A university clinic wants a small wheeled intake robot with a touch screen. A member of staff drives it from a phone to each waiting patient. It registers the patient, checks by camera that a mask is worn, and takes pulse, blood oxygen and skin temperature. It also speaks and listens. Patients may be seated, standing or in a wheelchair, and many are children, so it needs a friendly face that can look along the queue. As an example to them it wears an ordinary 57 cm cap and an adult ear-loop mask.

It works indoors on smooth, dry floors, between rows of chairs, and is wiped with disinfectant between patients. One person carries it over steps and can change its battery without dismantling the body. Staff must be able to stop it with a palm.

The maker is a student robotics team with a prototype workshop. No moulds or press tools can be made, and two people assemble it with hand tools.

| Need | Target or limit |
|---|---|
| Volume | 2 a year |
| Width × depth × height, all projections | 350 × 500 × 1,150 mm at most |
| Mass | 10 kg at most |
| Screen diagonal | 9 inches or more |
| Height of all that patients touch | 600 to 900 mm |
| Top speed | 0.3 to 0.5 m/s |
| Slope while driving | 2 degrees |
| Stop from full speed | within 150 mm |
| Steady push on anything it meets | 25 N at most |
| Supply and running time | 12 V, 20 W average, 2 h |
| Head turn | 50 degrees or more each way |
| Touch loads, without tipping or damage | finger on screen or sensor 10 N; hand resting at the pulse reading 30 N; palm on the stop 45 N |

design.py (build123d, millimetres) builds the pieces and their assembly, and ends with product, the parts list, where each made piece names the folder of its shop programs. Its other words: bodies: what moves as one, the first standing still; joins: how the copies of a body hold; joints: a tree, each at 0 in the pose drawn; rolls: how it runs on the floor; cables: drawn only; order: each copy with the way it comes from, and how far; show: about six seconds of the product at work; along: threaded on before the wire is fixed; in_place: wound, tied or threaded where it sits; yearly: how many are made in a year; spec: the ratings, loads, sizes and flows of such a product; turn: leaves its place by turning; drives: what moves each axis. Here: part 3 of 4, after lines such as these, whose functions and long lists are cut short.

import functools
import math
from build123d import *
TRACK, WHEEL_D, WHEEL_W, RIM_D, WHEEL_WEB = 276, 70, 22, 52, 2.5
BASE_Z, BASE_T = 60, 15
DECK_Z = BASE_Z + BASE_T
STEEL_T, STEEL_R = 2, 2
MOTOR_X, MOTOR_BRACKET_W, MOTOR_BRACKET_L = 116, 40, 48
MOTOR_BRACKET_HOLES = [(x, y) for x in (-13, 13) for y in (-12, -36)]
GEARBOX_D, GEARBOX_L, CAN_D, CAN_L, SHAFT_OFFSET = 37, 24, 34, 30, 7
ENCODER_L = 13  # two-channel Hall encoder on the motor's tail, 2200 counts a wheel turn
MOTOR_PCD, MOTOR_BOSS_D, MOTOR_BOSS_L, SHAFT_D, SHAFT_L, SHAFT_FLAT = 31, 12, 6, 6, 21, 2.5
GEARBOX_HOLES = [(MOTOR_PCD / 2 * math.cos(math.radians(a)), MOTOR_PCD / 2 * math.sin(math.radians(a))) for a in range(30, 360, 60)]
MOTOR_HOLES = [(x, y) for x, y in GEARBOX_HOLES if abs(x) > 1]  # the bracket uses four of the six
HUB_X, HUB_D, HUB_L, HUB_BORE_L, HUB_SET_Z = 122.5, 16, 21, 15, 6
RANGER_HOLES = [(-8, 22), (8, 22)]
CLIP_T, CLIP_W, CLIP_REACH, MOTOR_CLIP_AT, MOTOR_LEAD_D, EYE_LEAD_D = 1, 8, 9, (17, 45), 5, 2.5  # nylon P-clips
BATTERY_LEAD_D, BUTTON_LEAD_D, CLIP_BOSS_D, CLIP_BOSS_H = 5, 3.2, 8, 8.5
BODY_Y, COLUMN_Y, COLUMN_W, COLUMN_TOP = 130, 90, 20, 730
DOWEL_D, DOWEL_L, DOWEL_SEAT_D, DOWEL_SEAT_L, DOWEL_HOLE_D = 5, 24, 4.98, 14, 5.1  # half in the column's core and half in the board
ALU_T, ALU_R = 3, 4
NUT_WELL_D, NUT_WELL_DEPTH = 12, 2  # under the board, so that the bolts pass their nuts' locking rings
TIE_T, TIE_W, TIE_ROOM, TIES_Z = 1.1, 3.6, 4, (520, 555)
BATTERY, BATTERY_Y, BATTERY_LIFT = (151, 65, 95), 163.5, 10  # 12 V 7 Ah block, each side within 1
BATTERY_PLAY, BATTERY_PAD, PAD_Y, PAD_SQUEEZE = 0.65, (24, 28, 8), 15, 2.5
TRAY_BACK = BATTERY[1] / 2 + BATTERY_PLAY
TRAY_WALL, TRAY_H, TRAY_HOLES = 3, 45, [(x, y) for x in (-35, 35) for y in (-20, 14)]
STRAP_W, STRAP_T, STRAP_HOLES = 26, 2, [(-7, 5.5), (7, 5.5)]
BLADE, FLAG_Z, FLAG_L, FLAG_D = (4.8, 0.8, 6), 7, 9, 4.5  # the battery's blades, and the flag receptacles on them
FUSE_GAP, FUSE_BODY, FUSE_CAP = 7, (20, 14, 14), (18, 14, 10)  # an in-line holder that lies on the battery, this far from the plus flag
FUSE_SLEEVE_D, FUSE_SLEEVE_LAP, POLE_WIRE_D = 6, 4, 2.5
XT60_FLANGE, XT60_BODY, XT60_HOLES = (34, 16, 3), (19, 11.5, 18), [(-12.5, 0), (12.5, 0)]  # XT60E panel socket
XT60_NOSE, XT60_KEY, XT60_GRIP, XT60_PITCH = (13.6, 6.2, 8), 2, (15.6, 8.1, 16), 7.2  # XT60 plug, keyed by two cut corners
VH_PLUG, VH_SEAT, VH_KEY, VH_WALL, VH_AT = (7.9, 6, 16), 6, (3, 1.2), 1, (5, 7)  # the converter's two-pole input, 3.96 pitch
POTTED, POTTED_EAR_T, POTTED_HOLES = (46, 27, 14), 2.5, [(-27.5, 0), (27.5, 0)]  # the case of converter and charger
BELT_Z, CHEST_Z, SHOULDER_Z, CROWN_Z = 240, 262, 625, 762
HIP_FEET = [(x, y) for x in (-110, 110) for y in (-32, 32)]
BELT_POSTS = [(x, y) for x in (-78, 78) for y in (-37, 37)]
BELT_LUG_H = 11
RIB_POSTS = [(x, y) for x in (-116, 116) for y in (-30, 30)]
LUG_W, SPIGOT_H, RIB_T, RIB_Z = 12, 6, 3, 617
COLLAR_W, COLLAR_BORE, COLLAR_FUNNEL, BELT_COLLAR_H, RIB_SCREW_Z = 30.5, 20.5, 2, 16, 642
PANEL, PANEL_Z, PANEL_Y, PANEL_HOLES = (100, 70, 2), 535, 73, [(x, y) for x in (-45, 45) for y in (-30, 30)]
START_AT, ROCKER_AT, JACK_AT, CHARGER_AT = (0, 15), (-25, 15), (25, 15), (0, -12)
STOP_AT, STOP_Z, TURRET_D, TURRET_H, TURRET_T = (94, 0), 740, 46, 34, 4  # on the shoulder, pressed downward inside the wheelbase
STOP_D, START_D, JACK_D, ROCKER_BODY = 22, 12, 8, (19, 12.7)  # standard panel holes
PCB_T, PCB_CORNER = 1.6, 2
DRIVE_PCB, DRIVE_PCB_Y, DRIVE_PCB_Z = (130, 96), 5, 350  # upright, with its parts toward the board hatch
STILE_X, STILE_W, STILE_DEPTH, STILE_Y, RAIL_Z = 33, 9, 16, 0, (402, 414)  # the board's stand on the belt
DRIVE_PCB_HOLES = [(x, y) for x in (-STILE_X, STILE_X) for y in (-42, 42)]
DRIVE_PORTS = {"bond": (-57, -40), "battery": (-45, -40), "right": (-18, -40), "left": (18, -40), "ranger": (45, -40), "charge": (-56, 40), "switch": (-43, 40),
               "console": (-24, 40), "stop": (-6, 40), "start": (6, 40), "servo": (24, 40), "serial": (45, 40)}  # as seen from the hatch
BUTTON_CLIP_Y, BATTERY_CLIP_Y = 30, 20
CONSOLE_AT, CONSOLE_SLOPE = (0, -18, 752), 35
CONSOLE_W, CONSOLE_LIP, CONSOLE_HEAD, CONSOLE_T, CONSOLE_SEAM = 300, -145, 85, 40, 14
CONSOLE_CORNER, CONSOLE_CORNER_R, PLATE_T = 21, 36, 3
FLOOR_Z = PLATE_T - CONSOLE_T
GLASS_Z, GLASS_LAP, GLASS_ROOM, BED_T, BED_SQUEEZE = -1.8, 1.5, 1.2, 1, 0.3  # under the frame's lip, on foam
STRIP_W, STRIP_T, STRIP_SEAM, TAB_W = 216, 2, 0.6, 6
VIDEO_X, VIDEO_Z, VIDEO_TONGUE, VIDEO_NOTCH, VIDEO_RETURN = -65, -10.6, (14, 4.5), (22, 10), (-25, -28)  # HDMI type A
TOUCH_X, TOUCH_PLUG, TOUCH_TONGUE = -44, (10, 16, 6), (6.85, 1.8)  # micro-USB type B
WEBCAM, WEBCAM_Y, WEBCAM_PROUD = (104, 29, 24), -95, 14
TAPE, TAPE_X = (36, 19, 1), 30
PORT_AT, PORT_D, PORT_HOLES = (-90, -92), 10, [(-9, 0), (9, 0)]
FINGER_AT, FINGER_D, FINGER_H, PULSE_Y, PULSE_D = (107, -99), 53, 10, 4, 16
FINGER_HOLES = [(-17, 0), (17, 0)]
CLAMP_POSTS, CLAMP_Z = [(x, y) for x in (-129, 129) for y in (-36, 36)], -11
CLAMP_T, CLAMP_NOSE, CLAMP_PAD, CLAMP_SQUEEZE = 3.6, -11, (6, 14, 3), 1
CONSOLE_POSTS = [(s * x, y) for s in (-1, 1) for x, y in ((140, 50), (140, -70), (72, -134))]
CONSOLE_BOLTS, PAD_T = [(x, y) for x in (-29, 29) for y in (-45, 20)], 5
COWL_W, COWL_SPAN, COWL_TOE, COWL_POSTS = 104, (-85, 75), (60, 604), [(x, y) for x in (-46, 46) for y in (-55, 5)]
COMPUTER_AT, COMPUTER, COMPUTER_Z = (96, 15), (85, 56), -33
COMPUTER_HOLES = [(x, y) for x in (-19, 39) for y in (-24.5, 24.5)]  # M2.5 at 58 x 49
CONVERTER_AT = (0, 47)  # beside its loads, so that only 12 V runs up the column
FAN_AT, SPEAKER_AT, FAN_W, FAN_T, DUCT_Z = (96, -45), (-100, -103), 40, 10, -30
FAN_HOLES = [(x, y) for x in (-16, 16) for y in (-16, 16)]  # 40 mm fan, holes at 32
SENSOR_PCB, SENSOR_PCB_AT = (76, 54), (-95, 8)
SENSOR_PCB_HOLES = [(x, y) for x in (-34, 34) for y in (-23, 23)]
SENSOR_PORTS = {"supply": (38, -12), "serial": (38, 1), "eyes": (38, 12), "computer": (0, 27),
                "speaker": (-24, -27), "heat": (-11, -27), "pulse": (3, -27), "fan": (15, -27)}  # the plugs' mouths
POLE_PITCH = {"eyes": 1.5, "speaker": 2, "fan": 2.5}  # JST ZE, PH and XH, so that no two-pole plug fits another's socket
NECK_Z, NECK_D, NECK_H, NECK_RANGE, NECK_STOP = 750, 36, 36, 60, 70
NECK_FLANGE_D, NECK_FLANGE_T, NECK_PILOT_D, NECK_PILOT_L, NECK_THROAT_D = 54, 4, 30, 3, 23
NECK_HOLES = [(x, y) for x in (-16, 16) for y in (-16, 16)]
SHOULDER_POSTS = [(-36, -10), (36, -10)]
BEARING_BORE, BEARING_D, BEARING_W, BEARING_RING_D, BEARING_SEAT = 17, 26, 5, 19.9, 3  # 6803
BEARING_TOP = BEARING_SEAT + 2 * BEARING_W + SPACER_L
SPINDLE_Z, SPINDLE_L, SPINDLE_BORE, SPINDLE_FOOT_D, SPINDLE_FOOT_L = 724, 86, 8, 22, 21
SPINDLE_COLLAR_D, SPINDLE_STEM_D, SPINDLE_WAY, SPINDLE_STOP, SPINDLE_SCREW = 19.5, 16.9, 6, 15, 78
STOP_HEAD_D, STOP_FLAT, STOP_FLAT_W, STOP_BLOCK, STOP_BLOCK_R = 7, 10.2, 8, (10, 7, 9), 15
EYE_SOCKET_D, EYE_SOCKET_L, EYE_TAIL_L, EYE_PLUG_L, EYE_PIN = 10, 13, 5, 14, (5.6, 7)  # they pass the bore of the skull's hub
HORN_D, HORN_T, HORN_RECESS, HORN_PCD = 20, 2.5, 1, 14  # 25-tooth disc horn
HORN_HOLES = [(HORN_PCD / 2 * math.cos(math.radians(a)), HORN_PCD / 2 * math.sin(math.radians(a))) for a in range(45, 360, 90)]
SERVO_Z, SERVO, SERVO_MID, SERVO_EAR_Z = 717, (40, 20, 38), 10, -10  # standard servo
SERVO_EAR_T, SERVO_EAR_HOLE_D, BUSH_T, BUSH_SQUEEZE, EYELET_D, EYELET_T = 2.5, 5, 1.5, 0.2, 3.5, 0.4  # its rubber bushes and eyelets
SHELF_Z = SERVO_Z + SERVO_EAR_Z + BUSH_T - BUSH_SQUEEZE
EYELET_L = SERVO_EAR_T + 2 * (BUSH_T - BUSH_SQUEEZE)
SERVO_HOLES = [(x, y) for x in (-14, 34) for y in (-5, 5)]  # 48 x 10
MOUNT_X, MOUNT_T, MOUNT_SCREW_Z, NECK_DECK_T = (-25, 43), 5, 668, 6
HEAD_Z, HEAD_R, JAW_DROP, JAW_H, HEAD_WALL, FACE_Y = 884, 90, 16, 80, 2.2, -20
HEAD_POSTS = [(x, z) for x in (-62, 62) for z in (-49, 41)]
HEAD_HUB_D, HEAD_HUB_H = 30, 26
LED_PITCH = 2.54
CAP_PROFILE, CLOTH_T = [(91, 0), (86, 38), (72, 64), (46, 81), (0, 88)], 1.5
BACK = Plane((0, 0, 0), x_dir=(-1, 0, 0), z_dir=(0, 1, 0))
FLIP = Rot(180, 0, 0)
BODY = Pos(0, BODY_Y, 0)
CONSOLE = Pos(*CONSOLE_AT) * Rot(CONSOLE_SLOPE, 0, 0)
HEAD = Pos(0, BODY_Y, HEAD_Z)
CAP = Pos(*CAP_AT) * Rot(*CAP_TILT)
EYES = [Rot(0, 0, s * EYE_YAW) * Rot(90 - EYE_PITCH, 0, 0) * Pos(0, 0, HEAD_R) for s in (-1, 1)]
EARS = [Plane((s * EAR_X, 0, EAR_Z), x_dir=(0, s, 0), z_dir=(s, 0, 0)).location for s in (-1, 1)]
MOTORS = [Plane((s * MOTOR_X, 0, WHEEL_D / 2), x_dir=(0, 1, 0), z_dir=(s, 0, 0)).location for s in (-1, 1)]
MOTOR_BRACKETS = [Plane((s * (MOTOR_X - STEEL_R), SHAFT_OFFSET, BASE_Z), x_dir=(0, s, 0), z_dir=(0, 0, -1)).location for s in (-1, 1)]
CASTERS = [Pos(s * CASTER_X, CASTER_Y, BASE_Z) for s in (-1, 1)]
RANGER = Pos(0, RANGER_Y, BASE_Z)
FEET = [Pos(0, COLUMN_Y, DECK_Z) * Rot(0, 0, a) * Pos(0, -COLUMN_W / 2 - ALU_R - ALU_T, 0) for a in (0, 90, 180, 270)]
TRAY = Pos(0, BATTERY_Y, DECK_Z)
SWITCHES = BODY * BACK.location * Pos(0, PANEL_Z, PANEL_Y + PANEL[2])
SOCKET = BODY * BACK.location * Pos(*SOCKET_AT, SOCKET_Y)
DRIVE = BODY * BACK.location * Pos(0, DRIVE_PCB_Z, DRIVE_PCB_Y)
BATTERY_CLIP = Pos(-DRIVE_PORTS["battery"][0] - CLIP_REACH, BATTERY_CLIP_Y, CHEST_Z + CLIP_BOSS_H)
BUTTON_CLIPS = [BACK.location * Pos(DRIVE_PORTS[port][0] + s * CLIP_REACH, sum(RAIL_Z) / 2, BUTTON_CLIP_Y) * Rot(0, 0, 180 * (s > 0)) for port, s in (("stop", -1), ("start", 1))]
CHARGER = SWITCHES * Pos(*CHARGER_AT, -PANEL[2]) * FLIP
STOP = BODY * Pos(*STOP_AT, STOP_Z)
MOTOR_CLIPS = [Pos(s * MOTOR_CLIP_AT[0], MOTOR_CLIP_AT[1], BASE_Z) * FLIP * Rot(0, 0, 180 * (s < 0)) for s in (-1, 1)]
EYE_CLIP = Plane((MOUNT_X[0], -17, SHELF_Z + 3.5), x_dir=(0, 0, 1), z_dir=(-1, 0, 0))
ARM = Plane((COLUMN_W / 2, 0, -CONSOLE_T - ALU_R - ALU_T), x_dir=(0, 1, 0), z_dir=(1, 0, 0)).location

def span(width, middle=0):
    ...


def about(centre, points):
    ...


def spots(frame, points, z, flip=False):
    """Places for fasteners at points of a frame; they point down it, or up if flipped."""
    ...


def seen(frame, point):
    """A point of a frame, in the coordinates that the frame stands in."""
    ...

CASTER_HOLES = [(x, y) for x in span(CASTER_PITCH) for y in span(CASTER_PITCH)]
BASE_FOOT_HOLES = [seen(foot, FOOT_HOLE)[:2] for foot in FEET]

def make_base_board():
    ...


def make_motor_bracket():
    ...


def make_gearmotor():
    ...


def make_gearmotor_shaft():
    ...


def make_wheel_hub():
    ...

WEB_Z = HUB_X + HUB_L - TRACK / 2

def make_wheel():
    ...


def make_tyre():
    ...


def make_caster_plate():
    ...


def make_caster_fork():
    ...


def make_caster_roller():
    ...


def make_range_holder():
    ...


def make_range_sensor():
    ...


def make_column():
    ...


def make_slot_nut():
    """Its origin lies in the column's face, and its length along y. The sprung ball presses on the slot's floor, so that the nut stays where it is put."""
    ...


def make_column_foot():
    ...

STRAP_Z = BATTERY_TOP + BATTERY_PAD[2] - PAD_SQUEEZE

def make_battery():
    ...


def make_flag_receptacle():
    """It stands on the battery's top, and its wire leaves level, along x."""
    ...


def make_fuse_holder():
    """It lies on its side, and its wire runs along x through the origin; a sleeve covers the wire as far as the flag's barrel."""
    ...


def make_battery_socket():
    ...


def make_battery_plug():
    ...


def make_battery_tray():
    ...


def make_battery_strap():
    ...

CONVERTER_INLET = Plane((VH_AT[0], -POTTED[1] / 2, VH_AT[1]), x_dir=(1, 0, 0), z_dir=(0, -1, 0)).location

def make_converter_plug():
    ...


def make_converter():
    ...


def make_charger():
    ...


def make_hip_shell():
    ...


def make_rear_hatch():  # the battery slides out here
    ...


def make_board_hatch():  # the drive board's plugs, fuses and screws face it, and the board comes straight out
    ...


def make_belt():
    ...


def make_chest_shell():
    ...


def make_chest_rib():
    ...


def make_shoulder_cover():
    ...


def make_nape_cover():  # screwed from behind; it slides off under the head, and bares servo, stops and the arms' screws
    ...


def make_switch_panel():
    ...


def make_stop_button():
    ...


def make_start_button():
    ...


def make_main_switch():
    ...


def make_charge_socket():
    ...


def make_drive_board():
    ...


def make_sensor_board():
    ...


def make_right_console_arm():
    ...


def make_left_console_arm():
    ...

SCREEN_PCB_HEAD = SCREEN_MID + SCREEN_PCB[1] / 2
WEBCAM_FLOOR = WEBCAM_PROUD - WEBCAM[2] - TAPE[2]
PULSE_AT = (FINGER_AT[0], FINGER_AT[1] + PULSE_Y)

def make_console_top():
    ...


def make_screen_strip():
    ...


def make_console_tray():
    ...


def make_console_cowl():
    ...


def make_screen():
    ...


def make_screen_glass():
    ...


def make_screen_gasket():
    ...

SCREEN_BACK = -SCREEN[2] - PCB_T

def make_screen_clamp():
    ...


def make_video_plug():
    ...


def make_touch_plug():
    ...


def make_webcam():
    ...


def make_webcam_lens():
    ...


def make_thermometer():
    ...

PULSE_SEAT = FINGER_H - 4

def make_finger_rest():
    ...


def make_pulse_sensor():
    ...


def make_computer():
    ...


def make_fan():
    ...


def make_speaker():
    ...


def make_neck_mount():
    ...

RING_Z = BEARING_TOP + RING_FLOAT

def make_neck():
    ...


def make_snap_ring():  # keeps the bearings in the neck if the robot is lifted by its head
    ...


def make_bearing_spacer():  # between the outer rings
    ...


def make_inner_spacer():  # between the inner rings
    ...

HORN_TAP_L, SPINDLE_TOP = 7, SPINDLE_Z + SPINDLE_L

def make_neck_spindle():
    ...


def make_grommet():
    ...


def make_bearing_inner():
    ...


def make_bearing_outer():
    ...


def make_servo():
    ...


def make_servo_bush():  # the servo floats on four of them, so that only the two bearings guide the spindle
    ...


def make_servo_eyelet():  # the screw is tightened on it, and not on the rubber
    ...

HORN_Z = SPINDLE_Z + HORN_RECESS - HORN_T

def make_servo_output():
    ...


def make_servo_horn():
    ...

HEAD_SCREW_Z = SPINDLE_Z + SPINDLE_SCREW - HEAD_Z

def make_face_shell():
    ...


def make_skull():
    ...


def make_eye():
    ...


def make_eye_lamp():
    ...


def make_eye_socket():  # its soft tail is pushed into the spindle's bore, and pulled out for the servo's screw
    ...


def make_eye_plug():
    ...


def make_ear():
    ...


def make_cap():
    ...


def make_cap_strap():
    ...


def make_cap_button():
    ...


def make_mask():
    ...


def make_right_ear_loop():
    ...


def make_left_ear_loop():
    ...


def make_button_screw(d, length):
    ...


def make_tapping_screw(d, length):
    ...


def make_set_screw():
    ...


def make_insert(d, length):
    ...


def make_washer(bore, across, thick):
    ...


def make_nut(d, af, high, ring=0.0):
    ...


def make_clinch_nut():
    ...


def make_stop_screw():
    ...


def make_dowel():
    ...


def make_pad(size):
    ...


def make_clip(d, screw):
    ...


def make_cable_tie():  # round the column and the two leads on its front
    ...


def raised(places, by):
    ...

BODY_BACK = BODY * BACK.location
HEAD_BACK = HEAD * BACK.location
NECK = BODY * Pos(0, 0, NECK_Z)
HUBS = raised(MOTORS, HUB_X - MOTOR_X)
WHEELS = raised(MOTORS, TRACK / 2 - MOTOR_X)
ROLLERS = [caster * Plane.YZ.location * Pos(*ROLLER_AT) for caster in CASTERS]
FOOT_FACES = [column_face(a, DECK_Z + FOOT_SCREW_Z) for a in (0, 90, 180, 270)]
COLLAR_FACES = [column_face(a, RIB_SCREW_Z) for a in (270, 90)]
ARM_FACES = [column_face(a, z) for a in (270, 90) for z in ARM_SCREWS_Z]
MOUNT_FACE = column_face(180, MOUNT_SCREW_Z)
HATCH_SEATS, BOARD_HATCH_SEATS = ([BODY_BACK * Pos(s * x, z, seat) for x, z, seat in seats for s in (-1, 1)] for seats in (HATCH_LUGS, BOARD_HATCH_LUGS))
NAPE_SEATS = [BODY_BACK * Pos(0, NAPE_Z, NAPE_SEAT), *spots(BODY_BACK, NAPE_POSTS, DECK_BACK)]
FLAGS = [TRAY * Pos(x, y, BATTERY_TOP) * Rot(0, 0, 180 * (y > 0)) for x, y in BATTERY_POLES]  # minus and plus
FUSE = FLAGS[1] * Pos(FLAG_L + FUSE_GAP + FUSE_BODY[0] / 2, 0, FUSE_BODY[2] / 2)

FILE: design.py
BATTERY_PLUG = SOCKET * Pos(0, 0, XT60_FLANGE[2])
CONVERTER = CONSOLE * Pos(*CONVERTER_AT, DUCT_Z)
EYELETS = spots(BODY, SERVO_HOLES, SHELF_Z - EYELET_L, True)
STRAP_SEATS = spots(TRAY * BACK.location, STRAP_HOLES, TRAY_BACK)
PANEL_SEATS = spots(SWITCHES, PANEL_HOLES, -PANEL[2])
CLAMPS = [CONSOLE * Pos(x, y, CLAMP_Z) * Rot(0, 0, 180 * (x < 0)) for x, y in CLAMP_POSTS]
CLOSING_SEATS = spots(CONSOLE, CONSOLE_POSTS, -CONSOLE_SEAM, True)
COMPUTER_SEATS = spots(CONSOLE, about(COMPUTER_AT, COMPUTER_HOLES), COMPUTER_Z)
HEAD_SEATS = spots(HEAD_BACK, HEAD_POSTS, FACE_Y)
BEARINGS = [NECK * Pos(0, 0, z) for z in (BEARING_SEAT, BEARING_TOP - BEARING_W)]

if __name__ == "__main__":
    m3x6, m3x8, m3x10, m5x8, m5x10 = (make_button_screw(*size) for size in ((3, 6), (3, 8), (3, 10), (5, 8), (5, 10)))
    wood_screw, plastic_screw = make_tapping_screw(3.5, 13), make_tapping_screw(2.9, 9.5)
    m3_insert, m4_insert, m4_washer, slot_nut = make_insert(3, 6), make_insert(4, 8), make_washer(4.3, 9, 0.8), make_slot_nut()
    bracket, gearmotor, shaft, hub, wheel, tyre = make_motor_bracket(), make_gearmotor(), make_gearmotor_shaft(), make_wheel_hub(), make_wheel(), make_tyre()
    plate, fork, roller, foot, clamp = make_caster_plate(), make_caster_fork(), make_caster_roller(), make_column_foot(), make_screen_clamp()
    set_screw, lock_nut, clinch_nut, tie = make_set_screw(), make_nut(5, 8, 4.7, 1.5), make_clinch_nut(), make_cable_tie()
    inner_ring, outer_ring, eye, lamp, ear = make_bearing_inner(), make_bearing_outer(), make_eye(), make_eye_lamp(), make_ear()
    flag, bush, eyelet, m3_nut = make_flag_receptacle(), make_servo_bush(), make_servo_eyelet(), make_nut(3, 5.5, 2.4, 1.6)
    assembly = Compound(children=[
        Pos(0, 0, BASE_Z) * make_base_board(),  # Base board-1
        *[at * bracket for at in MOTOR_BRACKETS],  # Motor bracket
        *[at * wood_screw for frame in MOTOR_BRACKETS for at in spots(frame, MOTOR_BRACKET_HOLES, STEEL_T)],  # Bracket screw
        *[at * gearmotor for at in MOTORS],  # Gearmotor
        *[at * shaft for at in MOTORS],  # Gearmotor shaft
        *[at * m3x6 for frame in MOTORS for at in spots(frame, about((SHAFT_OFFSET, 0), MOTOR_HOLES), STEEL_T)],  # Motor screw
        *[at * hub for at in HUBS],  # Wheel hub
        *[at * Pos(SHAFT_FLAT + 5, 0, HUB_SET_Z) * Rot(0, 90, 0) * set_screw for at in HUBS],  # Hub set screw
        *[at * wheel for at in WHEELS],  # Wheel
        *[at * tyre for at in WHEELS],  # Tyre
        *[at * make_button_screw(4, 8) for at in raised(WHEELS, WEB_Z + WHEEL_WEB)],  # Wheel screw
        *[at * plate for at in CASTERS],  # Caster plate
        *[at * fork for at in CASTERS],  # Caster fork
        *[at * roller for at in ROLLERS],  # Caster roller
        *[at * wood_screw for frame in CASTERS for at in spots(frame, CASTER_HOLES, -STEEL_T, True)],  # Caster screw
        RANGER * make_range_holder(),  # Range holder-1
        RANGER * make_range_sensor(),  # Range sensor-1
        *[at * wood_screw for at in spots(RANGER, RANGER_HOLES, -3, True)],  # Holder screw
        *[at * make_clip(MOTOR_LEAD_D, 3.5) for at in MOTOR_CLIPS],  # Motor lead clip
        *[at * wood_screw for at in raised(MOTOR_CLIPS, 2 * CLIP_T)],  # Motor clip screw
        Pos(0, COLUMN_Y, DECK_Z) * make_column(),  # Column-1
        Pos(0, COLUMN_Y, DECK_Z - DOWEL_L / 2) * make_dowel(),  # Column dowel-1
        *[at * foot for at in FEET],  # Column foot
        *[Pos(0, COLUMN_Y, z) * tie for z in TIES_Z],  # Cable tie
        *[at * slot_nut for at in FOOT_FACES + COLLAR_FACES + ARM_FACES + [MOUNT_FACE]],  # Slot nut
        *[at * m5x8 for at in raised(FOOT_FACES, ALU_T)],  # Foot screw
        *[at * make_button_screw(5, 25) for at in spots(Location(), BASE_FOOT_HOLES, DECK_Z + ALU_T)],  # Foot bolt
        *[at * make_washer(5.3, 10, 1) for at in spots(Location(), BASE_FOOT_HOLES, BASE_Z + NUT_WELL_DEPTH, True)],  # Foot washer
        *[at * lock_nut for at in spots(Location(), BASE_FOOT_HOLES, BASE_Z + NUT_WELL_DEPTH - 1, True)],  # Foot nut
        TRAY * make_battery_tray(),  # Battery tray-1
        *[at * wood_screw for at in spots(TRAY, TRAY_HOLES, TRAY_WALL)],  # Tray screw
        TRAY * Pos(0, 0, BATTERY_LIFT) * make_battery(),  # Battery-1
        *[at * flag for at in FLAGS],  # Flag receptacle
        FUSE * make_fuse_holder(),  # Fuse holder-1
        BATTERY_PLUG * make_battery_plug(),  # Battery plug-1
        TRAY * Pos(0, TRAY_BACK - STRAP_T, STRAP_Z + STRAP_T) * Rot(0, 180, 0) * make_battery_strap(),  # Battery strap-1
        TRAY * Pos(0, PAD_Y, STRAP_Z) * make_pad(BATTERY_PAD),  # Battery pad-1
        *[at * m3_insert for at in STRAP_SEATS],  # Strap insert
        *[at * m3x8 for at in raised(STRAP_SEATS, STRAP_T)],  # Strap screw
        BODY * make_hip_shell(),  # Hip shell-1
        *[at * m4_insert for at in spots(BODY, HIP_FEET, DECK_Z, True)],  # Hip insert
        *[at * m4_washer for at in spots(BODY, HIP_FEET, BASE_Z, True)],  # Hip washer
        *[at * make_button_screw(4, 25) for at in spots(BODY, HIP_FEET, BASE_Z - 0.8, True)],  # Hip screw
        BODY * make_rear_hatch(),  # Rear hatch-1
        *[at * m3_insert for at in HATCH_SEATS],  # Hatch insert
        *[at * m3x8 for at in raised(HATCH_SEATS, 3)],  # Hatch screw
        BODY * make_belt(),  # Belt-1
        *[at * m5x10 for at in raised(COLLAR_FACES, (COLLAR_W - COLUMN_W) / 2)],  # Collar screw
        *[at * m4_insert for at in spots(BODY, BELT_POSTS, CHEST_Z, True)],  # Belt insert
        *[at * make_button_screw(4, 40) for at in spots(BODY, BELT_POSTS, BELT_Z - BELT_LUG_H, True)],  # Belt screw
        SOCKET * make_battery_socket(),  # Battery socket-1
        *[at * plastic_screw for at in spots(SOCKET, XT60_HOLES, XT60_FLANGE[2])],  # Battery socket screw
        BODY * BATTERY_CLIP * make_clip(BATTERY_LEAD_D, 3),  # Battery lead clip-1
        BODY * BATTERY_CLIP * Pos(0, 0, 2 * CLIP_T) * plastic_screw,  # Battery clip screw-1
        *[BODY * at * make_clip(BUTTON_LEAD_D, 3) for at in BUTTON_CLIPS],  # Button lead clip
        *[BODY * at * plastic_screw for at in raised(BUTTON_CLIPS, 2 * CLIP_T)],  # Button clip screw
        DRIVE * make_drive_board(),  # Drive board-1
        *[at * m3_insert for at in spots(DRIVE, DRIVE_PCB_HOLES, 0)],  # Drive board insert
        *[at * m3x8 for at in spots(DRIVE, DRIVE_PCB_HOLES, PCB_T)],  # Drive board screw
        BODY * make_chest_shell(),  # Chest shell-1
        BODY * make_board_hatch(),  # Board hatch-1
        *[at * m3_insert for at in BOARD_HATCH_SEATS],  # Board hatch insert
        *[at * m3x8 for at in raised(BOARD_HATCH_SEATS, 3)],  # Board hatch screw
        SWITCHES * Pos(0, 0, -PANEL[2]) * make_switch_panel(),  # Switch panel-1
        *[at * m3_insert for at in PANEL_SEATS],  # Panel insert
        *[at * m3x8 for at in raised(PANEL_SEATS, PANEL[2])],  # Panel screw
        SWITCHES * Pos(*START_AT) * make_start_button(),  # Start button-1
        SWITCHES * Pos(*START_AT, -PANEL[2]) * FLIP * make_nut(START_D, 15, 3),  # Start button nut-1
        CHARGER * make_charger(),  # Charger-1
        *[at * m3x10 for at in spots(CHARGER, POTTED_HOLES, -PANEL[2], True)],  # Charger screw
        *[at * m3_nut for at in spots(CHARGER, POTTED_HOLES, POTTED_EAR_T)],  # Charger nut
        SWITCHES * Pos(*ROCKER_AT) * make_main_switch(),  # Main switch-1
        SWITCHES * Pos(*JACK_AT) * make_charge_socket(),  # Charge socket-1
        SWITCHES * Pos(*JACK_AT, -PANEL[2]) * FLIP * make_nut(JACK_D, 13, 4),  # Charge socket nut-1
        BODY * make_chest_rib(),  # Chest rib-1
        *[at * m3_insert for at in spots(BODY, RIB_POSTS, RIB_Z)],  # Rib insert

        *[at * m3x8 for at in spots(BODY, RIB_POSTS, RIB_Z + RIB_T)],  # Rib screw
        BODY * make_shoulder_cover(),  # Shoulder cover-1
        *[at * m3_insert for at in spots(NECK, SHOULDER_POSTS, 0)],  # Shoulder insert
        *[at * m3x10 for at in spots(NECK, SHOULDER_POSTS, 4)],  # Shoulder screw
        BODY * make_nape_cover(),  # Nape cover-1
        *[at * m3_insert for at in NAPE_SEATS],  # Nape insert
        *[at * m3x10 for at in raised(NAPE_SEATS, 4)],  # Nape screw
        CONSOLE * Rot(0, 0, 180) * ARM * make_left_console_arm(),  # Left console arm-1
        CONSOLE * ARM * make_right_console_arm(),  # Right console arm-1
        *[at * m5x8 for at in raised(ARM_FACES, ALU_T)],  # Arm screw
        *[at * clinch_nut for at in spots(CONSOLE, CONSOLE_BOLTS, -CONSOLE_T - ALU_T, True)],  # Clinch nut
        CONSOLE * make_console_tray(),  # Console tray-1
        *[at * m4_washer for at in spots(CONSOLE, CONSOLE_BOLTS, PAD_T - CONSOLE_T)],  # Console washer
        *[at * make_button_screw(4, 12) for at in spots(CONSOLE, CONSOLE_BOLTS, PAD_T - CONSOLE_T + 0.8)],  # Console bolt
        CONSOLE * make_console_cowl(),  # Console cowl-1
        *[at * plastic_screw for at in spots(CONSOLE, COWL_POSTS, FLOOR_Z)],  # Cowl screw
        CONSOLE * Pos(*COMPUTER_AT, COMPUTER_Z) * make_computer(),  # Computer-1
        *[at * make_insert(2.5, 4) for at in COMPUTER_SEATS],  # Computer insert
        *[at * make_button_screw(2.5, 6) for at in raised(COMPUTER_SEATS, PCB_T)],  # Computer screw
        CONSOLE * Pos(*SENSOR_PCB_AT, DUCT_Z) * make_sensor_board(),  # Sensor board-1
        *[at * plastic_screw for at in spots(CONSOLE, about(SENSOR_PCB_AT, SENSOR_PCB_HOLES), DUCT_Z + PCB_T)],  # Sensor board screw
        CONVERTER * make_converter(),  # Converter-1
        CONVERTER * CONVERTER_INLET * make_converter_plug(),  # Converter plug-1
        *[at * plastic_screw for at in spots(CONVERTER, POTTED_HOLES, POTTED_EAR_T)],  # Converter screw
        CONSOLE * Pos(*FAN_AT, DUCT_Z) * make_fan(),  # Fan-1
        *[at * make_tapping_screw(2.9, 16) for at in spots(CONSOLE, about(FAN_AT, FAN_HOLES), DUCT_Z + FAN_T)],  # Fan screw
        CONSOLE * Pos(*SPEAKER_AT, DUCT_Z) * make_speaker(),  # Speaker-1
        *[at * plastic_screw for at in spots(CONSOLE, about(SPEAKER_AT, FAN_HOLES), DUCT_Z + 2)],  # Speaker screw
        CONSOLE * make_console_top(),  # Console top-1
        *[at * m3_insert for at in CLOSING_SEATS],  # Closing insert
        *[at * m3x10 for at in raised(CLOSING_SEATS, 4)],  # Closing screw
        CONSOLE * Pos(0, CONSOLE_HEAD, -STRIP_T) * make_screen_strip(),  # Screen strip-1
        CONSOLE * make_screen(),  # Screen-1
        CONSOLE * Pos(0, 0, GLASS_Z + 0.5) * make_screen_glass(),  # Screen glass-1
        CONSOLE * Pos(0, 0, GLASS_Z) * make_screen_gasket(),  # Screen gasket-1
        *[at * clamp for at in CLAMPS],  # Screen clamp
        *[at * Pos(CLAMP_NOSE, 0, SCREEN_BACK - CLAMP_Z) * make_pad(CLAMP_PAD) for at in CLAMPS],  # Clamp pad
        *[at * plastic_screw for at in spots(CONSOLE, CLAMP_POSTS, CLAMP_Z - CLAMP_T, True)],  # Clamp screw
        CONSOLE * Pos(VIDEO_X, SCREEN_PCB_HEAD, VIDEO_Z) * make_video_plug(),  # Video plug-1
        CONSOLE * Pos(TOUCH_X, SCREEN_PCB_HEAD, VIDEO_Z) * make_touch_plug(),  # Touch plug-1
        CONSOLE * Pos(0, WEBCAM_Y, WEBCAM_FLOOR + TAPE[2]) * make_webcam(),  # Webcam-1
        CONSOLE * Pos(0, WEBCAM_Y, WEBCAM_PROUD - 3) * make_webcam_lens(),  # Webcam lens-1
        *[CONSOLE * Pos(x, WEBCAM_Y, WEBCAM_FLOOR + TAPE[2]) * make_pad(TAPE) for x in (-TAPE_X, TAPE_X)],  # Webcam tape
        CONSOLE * Pos(*PORT_AT, -7) * make_thermometer(),  # Thermometer-1
        *[at * make_tapping_screw(2.2, 6.5) for at in spots(CONSOLE, about(PORT_AT, PORT_HOLES), -7 - PCB_T, True)],  # Thermometer screw
        CONSOLE * Pos(*FINGER_AT) * make_finger_rest(),  # Finger rest-1
        *[at * plastic_screw for at in spots(CONSOLE, about(FINGER_AT, FINGER_HOLES), -PLATE_T, True)],  # Finger rest screw
        CONSOLE * Pos(*PULSE_AT, PULSE_SEAT) * make_pulse_sensor(),  # Pulse sensor-1
        BODY * make_neck_mount(),  # Neck mount-1
        STOP * make_stop_button(),  # Stop button-1
        STOP * Pos(0, 0, -TURRET_T) * FLIP * make_washer(STOP_D, 28, 6),  # Stop button nut-1
        MOUNT_FACE * Pos(0, 0, MOUNT_T) * m5x10,  # Mount screw-1
        Pos(0, COLUMN_Y, COLUMN_TOP + MOUNT_T) * make_button_screw(5, 16),  # Column screw-1
        BODY * EYE_CLIP.location * make_clip(EYE_LEAD_D, 3),  # Eye lead clip-1
        BODY * EYE_CLIP.location * Pos(0, 0, 2 * CLIP_T) * plastic_screw,  # Eye clip screw-1
        NECK * make_neck(),  # Neck-1
        *[at * m3_insert for at in spots(NECK, NECK_HOLES, 0)],  # Neck insert
        *[at * m3x10 for at in spots(NECK, NECK_HOLES, NECK_FLANGE_T)],  # Neck screw
        *[at * inner_ring for at in BEARINGS],  # Bearing inner ring
        *[at * outer_ring for at in BEARINGS],  # Bearing outer ring
        NECK * Pos(0, 0, BEARING_SEAT + BEARING_W) * make_bearing_spacer(),  # Bearing spacer-1
        NECK * Pos(0, 0, BEARING_SEAT + BEARING_W) * make_inner_spacer(),  # Inner spacer-1
        NECK * Pos(0, 0, RING_Z) * make_snap_ring(),  # Snap ring-1
        BODY * Pos(0, 0, SPINDLE_Z) * make_neck_spindle(),  # Neck spindle-1
        BODY_BACK * Pos(0, SPINDLE_Z + SPINDLE_STOP, STOP_FLAT) * make_stop_screw(),  # Stop screw-1
        BODY_BACK * Pos(0, SPINDLE_Z + SPINDLE_WAY, SPINDLE_FOOT_D / 2) * make_grommet(),  # Grommet-1
        BODY * Pos(0, 0, SERVO_Z) * make_servo(),  # Servo-1
        BODY * Pos(0, 0, SERVO_Z) * make_servo_output(),  # Servo output-1
        *[at * bush for at in spots(BODY, SERVO_HOLES, SERVO_Z + SERVO_EAR_Z - SERVO_EAR_T)],  # Servo bush
        *[at * eyelet for at in EYELETS],  # Servo eyelet
        *[at * make_tapping_screw(2.9, 13) for at in raised(EYELETS, EYELET_T)],  # Servo screw
        BODY * Pos(0, 0, HORN_Z) * make_servo_horn(),  # Servo horn-1
        *[at * m3x8 for at in spots(BODY, HORN_HOLES, HORN_Z, True)],  # Horn screw
        BODY * Pos(0, 0, HORN_Z + HORN_T) * m3x6,  # Spline screw-1
        HEAD * make_skull(),  # Skull-1
        HEAD_BACK * Pos(0, HEAD_SCREW_Z, HEAD_HUB_D / 2 - 1) * make_button_screw(4, 10),  # Head screw-1
        HEAD * make_face_shell(),  # Face shell-1
        *[at * m3_insert for at in HEAD_SEATS],  # Face insert
        *[at * m3x10 for at in raised(HEAD_SEATS, 4)],  # Face screw
        *[HEAD * at * eye for at in EYES],  # Eye
        *[HEAD * at * lamp for at in raised(EYES, -9)],  # Eye lamp
        BODY * Pos(0, 0, SPINDLE_TOP) * make_eye_socket(),  # Eye socket-1
        BODY * Pos(0, 0, SPINDLE_TOP + EYE_SOCKET_L) * make_eye_plug(),  # Eye plug-1
        *[HEAD * at * ear for at in EARS],  # Ear
        HEAD * make_mask(),  # Mask-1
        HEAD * make_left_ear_loop(),  # Left ear loop-1
        HEAD * make_right_ear_loop(),  # Right ear loop-1
        HEAD * CAP * make_cap(),  # Cap-1
        HEAD * CAP * make_cap_strap(),  # Cap strap-1
        HEAD * CAP * Pos(0, 0, CAP_PROFILE[-1][1]) * make_cap_button(),  # Cap button-1
    ])


# ---- The product ----
SILVER, BLACK = "#b3b5b4 paint", "black plastic"
UP, DOWN, FRONT, REAR, LEFT, RIGHT = [0, 0, 1], [0, 0, -1], [0, -1, 0], [0, 1, 0], [-1, 0, 0], [1, 0, 0]
OUT, UNDER = list(CONSOLE.z_axis.direction), list(-CONSOLE.z_axis.direction)
UPHILL, DOWNHILL = list(CONSOLE.y_axis.direction), list(-CONSOLE.y_axis.direction)


def copies(name, count, first=1):
    return [f"{name}-{k}" for k in range(first, first + count)]


def made(names, material, finish):
    return {name: {"folder": name.lower().replace(" ", "_"), "material": material, "finish": finish} for name in names}


def bought(names, what, finish=None, material=None, **more):
    return {name: {"bought": what, **({"finish": finish, "material": material} if finish else {}), **more} for name in names}


def thread(d, pitch, start, end, male=False):
    return {"male": male, "d": d, "pitch": pitch, "from": list(start), "to": list(end)}


def put(names, way, travel=30):
    return {"put": [names] if isinstance(names, str) else names, "from": way, "travel": travel}


def group(name, first, steps, way, travel):
    """What is built on the bench, and the way it then comes to the robot."""
    return [{"group": name, "steps": [{"put": [first] if isinstance(first, str) else first}, *steps]}, put("@" + name, way, travel)]


def lead(d, finish, corners, bodies=None):
    """A cable along straight runs, with a bend of four diameters at each corner where there is room."""
    points = [Vector(*c) for c in corners]
    bodies = bodies or ["frame"] * len(points)
    ways = [(b - a).normalized() for a, b in zip(points, points[1:])]
    runs = [(b - a).length for a, b in zip(points, points[1:])]
    needs = [0, *(4 * d * math.tan(math.radians(a.get_angle(b)) / 2) for a, b in zip(ways, ways[1:])), 0]
    share = [min(1, 0.96 * run / (a + b)) if a + b else 1 for run, a, b in zip(runs, needs, needs[1:])]
    through = [(bodies[0], points[0], ways[0])]
    for k in range(1, len(points) - 1):
        back = needs[k] * min(share[k - 1], share[k])
        through += [(bodies[k], points[k] - ways[k - 1] * back, ways[k - 1]), (bodies[k], points[k] + ways[k] * back, ways[k])]
    through.append((bodies[-1], points[-1], ways[-1]))
    return {"d": d, "finish": finish, "through": [[body, [round(v, 2) for v in at], [round(v, 3) for v in way]] for body, at, way in through]}


def in_console(*points):
    return [seen(CONSOLE, point) for point in points]


def header(port, out, pole=0.0):
    """The last two corners of a lead that turns forward into a plug of the drive board."""
    x, y = DRIVE_PORTS[port]
    return [seen(DRIVE, (x + pole, y, PCB_T + z)) for z in (out, 7)]


def from_below(port, start, out):
    """From a place under the belt up through its deck, back under the drive board, and up into a plug of its lower row."""
    turn, end = header(port, out)
    return [start, (*start[:2], DECK_LEAD_Z), (*turn[:2], DECK_LEAD_Z), turn, end]


def from_above(port, out, pole=0.0):
    """Down past the rail of the board's stand, and into a plug of the upper row."""
    turn, end = header(port, out, pole)
    return [(*turn[:2], RAIL_Z[1] + 20), turn, end]


def mouth(port, side=0):
    """Where a lead, or the wire on one side of a pair, ends in a side plug of the sensor board, 4 mm inside its edge."""
    x, y = SENSOR_PORTS[port]
    pole = side * POLE_PITCH[port] / 2 if side else 0
    inside = (x - 4, y + pole) if x == SENSOR_PCB[0] / 2 else (x + pole, y - math.copysign(4, y))
    return (*about(SENSOR_PCB_AT, [inside])[0], LEAD_Z)


def down_the_arms(start, bend):
    """From a place in the console through the tray's floor and between the arms, to the front of the column."""
    start, bend = in_console(start, (*bend, LEAD_Z))
    return [start, bend, (bend[0], FRONT_RISER_Y, bend[2] - (FRONT_RISER_Y - bend[1]) / math.tan(math.radians(CONSOLE_SLOPE)))]


def lamp_leg(eye, side):
    """The last two corners of a wire to a leg of an eye's lamp."""
    return [seen(HEAD * eye, (side * LED_PITCH / 2, 0, z)) for z in (-40, -15)]


def behind_panel(at, depth):
    return seen(SWITCHES, (*at, -depth))


def under_ties(x):
    """Down the column's front, through both cable ties."""
    return [(x, COLUMN_Y - (COLUMN_W + TIE_ROOM) / 2, z) for z in (TIES_Z[1] + 15, TIES_Z[0] - 15)]


def through_clip(frame, d, ends, across=0.0):
    return [seen(frame, (CLIP_REACH + across, y, d / 2 + CLIP_T)) for y in ends]


RISER_Y, FRONT_RISER_Y, LEAD_Z = 96, 66, -25
DECK_LEAD_Z = CHEST_Z + CLIP_BOSS_H + CLIP_T + BATTERY_LEAD_D / 2
CLIPPED = BUTTON_CLIP_Y + CLIP_T + BUTTON_LEAD_D / 2 - DRIVE_PCB_Y - PCB_T  # from the drive board to the leads in its two clips
MOTOR_TAIL, MOTOR_LEAD_X, AXLE_Z = MOTOR_X - GEARBOX_L - CAN_L - ENCODER_L, MOTOR_CLIP_AT[0] + CLIP_REACH, WHEEL_D / 2
MINUS_POLE, PLUS_POLE = (seen(flag, (FLAG_L, 0, FLAG_Z)) for flag in FLAGS)
FUSE_IN, FUSE_OUT = (seen(FUSE, (x, 0, 0)) for x in span(FUSE_BODY[0]))
PLUG_MINUS, PLUG_PLUS = (seen(BATTERY_PLUG, (x, 0, XT60_GRIP[2])) for x in span(XT60_PITCH))
SOCKET_TAIL = seen(SOCKET, (0, 0, -XT60_BODY[2]))
CONVERTER_TAIL = seen(Pos(*CONVERTER_AT, DUCT_Z) * CONVERTER_INLET, (0, 0, VH_PLUG[2]))
CONVERTER_END = POTTED[0] / 2
CHARGER_LEAD = [seen(CHARGER, (x, 0, POTTED[2])) for x in (15, -15)]
TOUCH_END = SCREEN_PCB_HEAD + TOUCH_PLUG[1] - 4
PAIR = ((-1, "red plastic"), (1, BLACK))
WAY_Z = SPINDLE_Z + SPINDLE_WAY
SIDES = (("left", 1, LEFT, RIGHT), ("right", 2, RIGHT, LEFT))
INSERTS = [("Strap insert", 2, "Battery tray-1"), ("Hip insert", 4, "Hip shell-1"), ("Hatch insert", 4, "Hip shell-1"), ("Belt insert", 4, "Chest shell-1"),
           ("Drive board insert", 4, "Belt-1"), ("Panel insert", 4, "Chest shell-1"), ("Rib insert", 4, "Chest shell-1"), ("Shoulder insert", 2, "Neck mount-1"),
           ("Board hatch insert", 4, "Chest shell-1"), ("Nape insert", 1, "Chest rib-1"),
           ("Neck insert", 4, "Neck mount-1"), ("Computer insert", 4, "Console tray-1"), ("Closing insert", 6, "Console top-1"), ("Face insert", 4, "Face shell-1")]
GEARMOTOR, CASTER = "DC gear motor 37 mm with Hall encoder, 12 V, 50:1, 110 rpm, 0.5 N m, 2.5 A stall", "plate swivel caster with foot brake, 40 mm roller"
SERVO_NAME, SCREEN_NAME = "standard metal-geared servo with its bushes and eyelets, 5 V, 1 N m stall", "10.1 inch HDMI touch screen 5 V 4 W"

product = {
    "name": "IzeRo 2.0 patient-intake robot",
    "yearly": 2,
    "pieces": {
        **made(["Base board"], "plywood", "#a3a59c paint"),
        **made(["Motor bracket"], "steel DC01", "#1f6fa8 paint"),
        **made(["Column"], "aluminium 6063-T6", "aluminium"),
        **made(["Column foot", "Battery strap", "Left console arm", "Right console arm", "Switch panel"], "aluminium 5052-H32", "aluminium"),
        **made(["Wheel hub", "Neck", "Neck spindle", "Bearing spacer", "Inner spacer"], "aluminium 6061-T6", "aluminium"),
        **made(["Range holder", "Hip shell", "Rear hatch", "Chest shell", "Board hatch", "Shoulder cover", "Nape cover", "Console cowl", "Face shell", "Skull", "Ear"], "PA12", SILVER),
        **made(["Belt", "Console top", "Console tray"], "PA12", "#a6a7a3 paint"),
        **made(["Chest rib", "Neck mount"], "PA12", "grey plastic"),
        **made(["Screen strip", "Finger rest"], "PETG", SILVER),
        **made(["Eye"], "PETG", "white plastic"),
        **made(["Battery tray", "Screen clamp"], "PETG", BLACK),
        **made(["Drive board", "Sensor board"], "FR4", "green plastic"),
        **bought(["Gearmotor"], GEARMOTOR, "zinc steel", "steel", grams=188,
                 threads=[thread(3, 0.5, (x, y, 0), (x, y, -6)) for x, y in about((SHAFT_OFFSET, 0), GEARBOX_HOLES)]),
        **bought(["Gearmotor shaft"], GEARMOTOR, "steel", "steel", grams=7),
        **bought(["Wheel"], "model wheel 70 x 22, 12 mm hexagon", BLACK, "PA6", grams=18),
        **bought(["Tyre"], "model wheel 70 x 22, 12 mm hexagon", "black rubber", "rubber", grams=35),
        **bought(["Caster plate"], CASTER, "zinc steel", "steel", grams=28),
        **bought(["Caster fork"], CASTER, "zinc steel", "steel", grams=43),  # with the brake's pedal
        **bought(["Caster roller"], CASTER, "dark grey plastic", "TPU", grams=18),
        **bought(["Range sensor"], "infrared range sensor 5 V 0.1 W", BLACK, "ABS", grams=4),
        **bought(["Slot nut"], "M5 slot nut with spring ball for 6 mm slots", "zinc steel", "steel", grams=3, threads=[thread(5, 0.8, (0, 0, -0.5), (0, 0, -5.2))]),
        **bought(["Battery"], "sealed lead battery 12 V 7 Ah", "dark grey plastic", "ABS", grams=2100),
        **bought(["Flag receptacle"], "insulated flag receptacle for 4.8 x 0.8 blades", "blue plastic", "brass", grams=1),
        **bought(["Converter"], "potted step-down converter 12 V to 5.1 V 5 A, with a keyed input socket", BLACK, "ABS", grams=45),
        **bought(["Converter plug"], "keyed two-pole plug, 3.96 pitch, 10 A, of the console's 12 V lead", "white plastic", "PA6", grams=2),
        **bought(["Charger"], "potted lead battery charger, 16 to 24 V in, 13.8 V and 1.5 A at most out, no back feed", BLACK, "ABS", grams=40),
        **bought(["Start button"], "push button 12 mm, momentary, 1 NO, 3 A", "green plastic", "PA6", grams=5, threads=[thread(START_D, 1, (0, 0, 0), (0, 0, -10), True)]),
        **bought(["Stop button"], "emergency stop button 22 mm, latching, 1 NC, 3 A", "#c8201c plastic", "PA6", grams=35, threads=[thread(STOP_D, 1, (0, 0, 0), (0, 0, -12), True)]),
        **bought(["Stop button nut"], "ring nut M22x1", BLACK, "PA6", grams=2, threads=[thread(STOP_D, 1, (0, 0, 0), (0, 0, 6))]),
        **bought(["Fuse holder"], "in-line mini blade fuse holder with 10 A fuse", BLACK, "PVC", grams=8),
        **bought(["Battery socket"], "keyed two-pole panel socket XT60E-M, 30 A", "yellow plastic", "PA6", grams=6),
        **bought(["Battery plug"], "keyed two-pole plug XT60 with shrouded contacts, 30 A", "yellow plastic", "PA6", grams=4),
        **bought(["Start button nut"], "panel nut M12x1", BLACK, "PA6", grams=1, threads=[thread(START_D, 1, (0, 0, 0), (0, 0, 3))]),
        **bought(["Main switch"], "SWITCH rocker"),
        **bought(["Charge socket"], "JACK 5.5x2.1"),
        **bought(["Charge socket nut"], "ISO4035 M8x1"),
        **bought(["Screen"], SCREEN_NAME, "#4a4740 paint", "steel", grams=290),
        **bought(["Screen glass"], SCREEN_NAME, "#bfe3fb plastic", "glass", grams=70),
        **bought(["Screen gasket"], SCREEN_NAME, "black rubber", "foam"),
        **bought(["Video plug"], "angled HDMI plug of the video lead", BLACK, "PVC", grams=10),
        **bought(["Touch plug"], "angled micro-USB plug of the touch lead", BLACK, "PVC", grams=2),
        **bought(["Webcam"], "USB webcam with microphone 5 V 1 W", BLACK, "ABS", grams=60),
        **bought(["Webcam tape"], "double-sided acrylic foam tape 19 x 1", "grey plastic", "foam"),
        **bought(["Webcam lens"], "USB webcam with microphone 5 V 1 W", "#23262e plastic", "glass", grams=1),
        **bought(["Thermometer"], "infrared thermometer module MLX90614 3.3 V", BLACK, "FR4", grams=3),
        **bought(["Pulse sensor"], "pulse and oxygen sensor module MAX30101, 16 mm round, two-wire bus, 3.3 V", "#1fd566 plastic", "FR4", grams=2),
        **bought(["Computer"], "single-board computer 85 x 56 with radio 5 V 7 W", "green plastic", "FR4", grams=55),
        **bought(["Fan"], "fan 40 x 10, 5 V 0.6 W", BLACK, "PBT-GF30", grams=14),
        **bought(["Speaker"], "speaker 40 mm 8 ohm 2 W", "blackened steel", "steel", grams=25),
        **bought(["Servo"], SERVO_NAME, BLACK, "ABS", grams=52),
        **bought(["Servo bush"], SERVO_NAME, "black rubber", "rubber"),
        **bought(["Servo eyelet"], SERVO_NAME, "brass", "brass"),
        **bought(["Servo output"], SERVO_NAME, "brass", "brass", grams=3, threads=[thread(3, 0.5, (0, 0, HORN_Z - SERVO_Z), (0, 0, HORN_Z - SERVO_Z - 6))]),
        **bought(["Servo horn"], "25-tooth splined disc horn, 20 mm", "aluminium", "aluminium", grams=2),
        **bought(["Bearing inner ring", "Bearing outer ring"], "BEARING 6803"),
        **bought(["Snap ring"], "flat snap ring (circlip) SB 26 for a 26 mm bore", "blackened steel", "spring steel", flexible=True),
        **bought(["Eye socket", "Eye plug"], "keyed two-pole round connector, overmoulded on its leads, 2 A", "black rubber", "TPU", grams=2),
        **bought(["Battery pad"], "self-adhesive EPDM sponge strip 24 x 8", "black rubber", "foam"),
        **bought(["Clamp pad"], "self-adhesive firm EPDM sponge strip 6 x 3", "black rubber", "foam"),
        **bought(["Motor lead clip", "Battery lead clip"], "nylon P-clip 5 mm", BLACK, "PA6"),
        **bought(["Button lead clip"], "nylon P-clip 3.2 mm", BLACK, "PA6"),
        **bought(["Eye lead clip"], "nylon P-clip 2.5 mm", BLACK, "PA6"),
        **bought(["Cable tie"], "cable tie 3.6 x 140", BLACK, "PA6", flexible=True),
        **bought(["Grommet"], "sleeve grommet for a 5 mm hole", "black rubber", "rubber"),
        **bought(["Eye lamp"], "red LED 10 mm 2 V 20 mA", "#c8243c plastic", "PC", grams=1),
        **bought(["Mask"], "pleated face mask with ear loops", "#e6edf5 plastic", "fabric", grams=3),
        **bought(["Left ear loop", "Right ear loop"], "pleated face mask with ear loops", "white plastic", "elastic cord"),
        **bought(["Cap"], "baseball cap", "#f4f2f7 plastic", "fabric", grams=65),
        **bought(["Cap strap", "Cap button"], "baseball cap", "#12309a plastic", "fabric", grams=2),
        **bought(["Bracket screw", "Caster screw", "Holder screw", "Tray screw", "Motor clip screw"], "TAPPING 3.5x13"),
        **bought(["Cowl screw", "Sensor board screw", "Speaker screw", "Clamp screw", "Finger rest screw", "Converter screw", "Eye clip screw",
                  "Battery socket screw", "Battery clip screw", "Button clip screw"], "TAPPING 2.9x9.5"),
        **bought(["Servo screw"], "TAPPING 2.9x13"),
        **bought(["Fan screw"], "TAPPING 2.9x16"),
        **bought(["Thermometer screw"], "TAPPING 2.2x6.5"),
        **bought(["Computer screw"], "ISO7380 M2.5x6"),
        **bought(["Motor screw", "Spline screw"], "ISO7380 M3x6"),
        **bought(["Strap screw", "Hatch screw", "Board hatch screw", "Drive board screw", "Panel screw", "Rib screw", "Horn screw"], "ISO7380 M3x8"),
        **bought(["Shoulder screw", "Nape screw", "Charger screw", "Closing screw", "Neck screw", "Face screw"], "ISO7380 M3x10"),
        **bought(["Wheel screw"], "ISO7380 M4x8"),
        **bought(["Head screw"], "ISO7380 M4x10"),
        **bought(["Console bolt"], "ISO7380 M4x12"),
        **bought(["Hip screw"], "ISO7380 M4x25"),
        **bought(["Belt screw"], "ISO7380 M4x40"),
        **bought(["Foot screw", "Arm screw"], "ISO7380 M5x8"),
        **bought(["Collar screw", "Mount screw"], "ISO7380 M5x10"),
        **bought(["Column screw"], "ISO7380 M5x16"),
        **bought(["Foot bolt"], "ISO7380 M5x25"),
        **bought(["Hub set screw"], "ISO4026 M4x5"),
        **bought(["Foot nut"], "ISO7040 M5"),
        **bought(["Foot washer"], "ISO7089 M5"),
        **bought(["Hip washer", "Console washer"], "ISO7089 M4"),
        **bought(["Clinch nut"], "CLINCH M4"),
        **bought(["Charger nut"], "ISO10511 M3"),
        **bought(["Stop screw"], "ISO4762 M4x6"),
        **bought(["Column dowel"], "ISO2338 5x24"),
        **bought([name for name, _, _ in INSERTS], "INSERT M3x6"),
        **bought(["Hip insert", "Belt insert"], "INSERT M4x8"),
        **bought(["Computer insert"], "INSERT M2.5x4"),
    },
    "bodies": {
        "frame": ["Base board-1"],
        **{f"{side} wheel": [f"{name}-{k}" for name in ("Gearmotor shaft", "Wheel hub", "Hub set screw", "Wheel", "Tyre", "Wheel screw")] for side, k, _, _ in SIDES},
        **{f"{side} fork": [f"Caster fork-{k}"] for side, k, _, _ in SIDES},
        **{f"{side} roller": [f"Caster roller-{k}"] for side, k, _, _ in SIDES},
        "head": ["Servo output-1", "Servo horn-1", "Spline screw-1", *copies("Horn screw", 4), "Neck spindle-1", "Stop screw-1", "Grommet-1", *copies("Bearing inner ring", 2),
                 "Inner spacer-1", "Eye socket-1", "Eye plug-1", "Skull-1", "Head screw-1", "Face shell-1", *copies("Face insert", 4), *copies("Face screw", 4), *copies("Eye", 2), *copies("Eye lamp", 2),
                 *copies("Ear", 2), "Mask-1", "Left ear loop-1", "Right ear loop-1", "Cap-1", "Cap strap-1", "Cap button-1"],
    },
    # The screws of motors, hubs, wheels, horn, neck stop and head go in with medium thread locker, which is not listed as a join
    "joins": [
        *[[insert, host, "press"] for name, count, host in INSERTS for insert in copies(name, count)],  # knurled, and melted in
        *[[nut, "Left console arm-1", "press"] for nut in copies("Clinch nut", 2)],
        *[[nut, "Right console arm-1", "press"] for nut in copies("Clinch nut", 2, 3)],
        *[[insert, "Neck mount-1", "press"] for insert in copies("Nape insert", 2, 2)],
        ["Column dowel-1", "Column-1", "press"],
        ["Bearing inner ring-1", "Neck spindle-1", "press"],
        ["Snap ring-1", "Neck-1", "snap"],
        *[[flag, "Battery-1", "press"] for flag in copies("Flag receptacle", 2)],  # gripped by their springs, and pulled by hand
        ["Fuse holder-1", "Flag receptacle-2", "crimp"],
        ["Battery plug-1", "Battery socket-1", "press"],  # gripped by its contacts, and pulled by hand
        ["Converter plug-1", "Converter-1", "press"],  # gripped by its contacts and latch, and pulled by hand
        *[[tape, piece, "glue"] for tape in copies("Webcam tape", 2) for piece in ("Webcam-1", "Console top-1")],
        *[[soft, "Neck spindle-1", "press"] for soft in ("Grommet-1", "Eye socket-1")],
        ["Servo horn-1", "Servo output-1", "press"],  # a 25-tooth spline, kept on by its screw
        *[[plug, "Screen-1", "press"] for plug in ("Video plug-1", "Touch plug-1")],  # gripped by the socket's springs, and pulled by hand
        ["Main switch-1", "Switch panel-1", "snap"],
        ["Range sensor-1", "Range holder-1", "glue"],
        ["Screen strip-1", "Console top-1", "glue"],
        ["Pulse sensor-1", "Finger rest-1", "glue"],
        *[pair for k in (1, 2) for pair in ([f"Eye-{k}", "Face shell-1", "glue"], [f"Eye lamp-{k}", f"Eye-{k}", "glue"], [f"Ear-{k}", "Skull-1", "glue"])],
        ["Battery pad-1", "Battery strap-1", "glue"],
        *[[pad, "Screen-1", "glue"] for pad in copies("Clamp pad", 4)],
        *[[tie, "Column-1", "tie"] for tie in copies("Cable tie", 2)],
        ["Cap-1", "Skull-1", "rests"],  # its strap draws the band tight on the head too
        ["Cap-1", "Face shell-1", "rests"],
    ],
    "joints": [
        *[{"name": f"{side} wheel", "type": "hinge", "on": "frame", "moves": f"{side} wheel", "at": list(WHEELS[k - 1].position), "axis": RIGHT} for side, k, _, _ in SIDES],
        *[{"name": f"{side} swivel", "type": "hinge", "on": "frame", "moves": f"{side} fork", "at": seen(CASTERS[k - 1], (0, 0, -9.5)), "axis": UP} for side, k, _, _ in SIDES],
        *[{"name": f"{side} roller", "type": "hinge", "on": f"{side} fork", "moves": f"{side} roller", "at": list(ROLLERS[k - 1].position), "axis": RIGHT} for side, k, _, _ in SIDES],
        {"name": "neck", "type": "hinge", "on": "frame", "moves": "head", "at": [0, BODY_Y, NECK_Z + NECK_H / 2], "axis": UP, "range": [-NECK_RANGE, NECK_RANGE]},
    ],
    "drives": [
        # 110 rpm on 70 mm wheels is 0.4 m/s; the bridges limit the current to 2 A. On the encoders the controller keeps line and distance, and holds both wheels
        # at rest. It eases each change of speed to 0.5 m/s2 (a reversal takes 1.2 s), and backs at 0.2 m/s at most. It reads each motor's current, and halts once
        # that shows, for 0.1 s, 8 N more thrust than slope and change of speed need (0.14 N m and 0.23 A a wheel; rolling takes 2.3 N, and with the console
        # against a bed the tyres slip at 12 N). It also halts at a knock of 0.3 g, at 3 degrees of sudden tilt, 0.5 s after the last command, and while the charge
        # plug is in. Stopped or switched off, a relay puts 22 ohms across each motor: 2.2 m/s2 from full speed, where 3 would lift the casters.
        *[{"joint": f"{side} wheel", "by": [f"Gearmotor-{k}", f"Gearmotor shaft-{k}"], "rated": 0.5, "peak": 1.2, "speed": 660, "brake": False} for side, k, _, _ in SIDES],
        {"joint": "neck", "by": ["Servo-1", "Servo output-1"], "rated": 0.3, "peak": 1.0, "speed": 60, "brake": False},
    ],
    "rolls": {"along": FRONT, "wheels": [[f"{side} {joint}", f"{tread}-{k}"] for side, k, _, _ in SIDES for joint, tread in (("wheel", "Tyre"), ("roller", "Caster roller"))]},
    # Rails
    #   Battery: 12 V 7 Ah, 10 A blade fuse at its plus pole, keyed plug, a transistor on the drive board that blocks a reversed battery, main switch; 6.3 A at most.
    #   Charge: a 19 V adapter in the socket, the charger behind the panel (13.8 V, 1.5 A), a 2.6 A resettable fuse, and the battery ahead of the main switch.
    #   12 V: from the main switch through a transistor that the start button turns on and the controller keeps on; at 11 V it shuts the computer down and lets go.
    #     Its branches: console, 3 A blade fuse; drives, 5 A blade fuse; controller, start button and the relays' holding line, a 0.35 A resettable fuse each.
    #   12 V drives: from the 12 V rail through a self-holding relay; 4 A for the motors and 1 A for the servo's regulator, with a 15 V clamp. The start button
    #     charges this rail through 10 ohms and arms it. The stop button drops this relay and a second one, which parts both motors from their bridges and brakes them.
    #   5.1 V console: converter in the console, 5 A; to the computer (1.4 A, with screen 0.8 A and camera 0.2 A on its USB) by 0.2 m of 0.75 mm2, which leaves 5.0 V there;
    #     to the sensor board and its 1.1 A resettable fuse for speaker 0.3 A and fan 0.12 A.
    #   5 V servo: its own 2 A regulator on the drive board.
    #   5 V logic: the controller's regulator, for encoders, tilt sensor and range sensor; 50 mA.
    #   3.3 V: its own regulator on the sensor board, for thermometer and pulse sensor; 50 mA.
    # Loads
    #   left and right gearmotor: one DRV8231A bridge each, 2 A, an analogue input of the controller for its current and two inputs for the encoder, by the two six-core motor leads
    #   neck servo with its potentiometer: the controller's pulse output, by the servo lead and a 300 mm extension (signal, plus, ground)
    #   range sensor: an analogue input of the controller, by its own lead; gyro and tilt sensor: on the drive board, on the controller's two-wire bus
    #   stop and start button: the relays' coils, each by its own lead; inputs of the controller read the battery, the drives' rail, the coils and the charge socket
    #   controller: serial lead to the sensor board and on to the computer
    #   thermometer and pulse sensor: the computer's two-wire bus, through the sensor board; speaker, fan and eye lamps: sensor board
    #   screen: video lead, and one USB lead for touch and power, both plugged from outside once the console is shut; camera: USB lead
    "cables": [
        # The battery's own short lead, 1.5 mm2, lies on its top and goes in and out with it; it is plugged through the hatch once the battery is home
        lead(POLE_WIRE_D, "red plastic", [PLUS_POLE, FUSE_IN]),  # plus pole to fuse, in the sleeve
        lead(POLE_WIRE_D, "red plastic", [FUSE_OUT, (18, *FUSE_OUT[1:]), (18, FUSE_OUT[1], PLUG_PLUS[2]), (PLUG_PLUS[0], FUSE_OUT[1], PLUG_PLUS[2]), PLUG_PLUS]),  # fuse to plug
        lead(POLE_WIRE_D, BLACK, [MINUS_POLE, (79, *MINUS_POLE[1:]), (79, MINUS_POLE[1], PLUG_MINUS[2]), (72, 180, PLUG_MINUS[2]), (PLUG_MINUS[0], 180, PLUG_MINUS[2]), PLUG_MINUS]),  # minus pole to plug

        lead(BATTERY_LEAD_D, "red plastic", [SOCKET_TAIL, *from_below("battery", (SOCKET_TAIL[0], RISER_Y, SOCKET_TAIL[2]), 42)]),  # socket to board through its clip, two cores in a sleeve
        lead(2, "green plastic", [*[seen(FOOT_FACES[2], (0, 0, out)) for out in (ALU_T + 2, 13)], (4, 112, 165), (20, 104, 214), *from_below("bond", (56, 102, 232), 28)]),  # bonds the column
        lead(5, BLACK, [behind_panel(ROCKER_AT, 17.1), behind_panel(ROCKER_AT, 55), *from_above("switch", 32)]),  # main switch, two cores
        lead(3, "green plastic", [behind_panel(START_AT, 20), behind_panel(START_AT, 48), *from_above("start", CLIPPED)]),  # start button, two cores, through its clip
        lead(3, BLACK, [behind_panel(JACK_AT, 13), behind_panel(JACK_AT, 34), (CHARGER_LEAD[0][0], behind_panel(JACK_AT, 34)[1], CHARGER_LEAD[0][2]), CHARGER_LEAD[0]]),  # socket to charger, two cores
        lead(3.5, BLACK, [CHARGER_LEAD[1], (CHARGER_LEAD[1][0], 173, CHARGER_LEAD[1][2]), (56, 173, 490), *from_above("charge", 32)]),  # charger, and the socket's plus as a signal, three cores
        *[lead(BUTTON_LEAD_D / 2, "yellow plastic", [seen(STOP, (0, 8 * s, -38)), seen(STOP, (0, 8 * s, -150)), (6 - 1.5 * s, 136 + 2 * s, 480), *from_above("stop", CLIPPED, s * BUTTON_LEAD_D / 4)])
          for s in (-1, 1)],  # stop button, through its clip
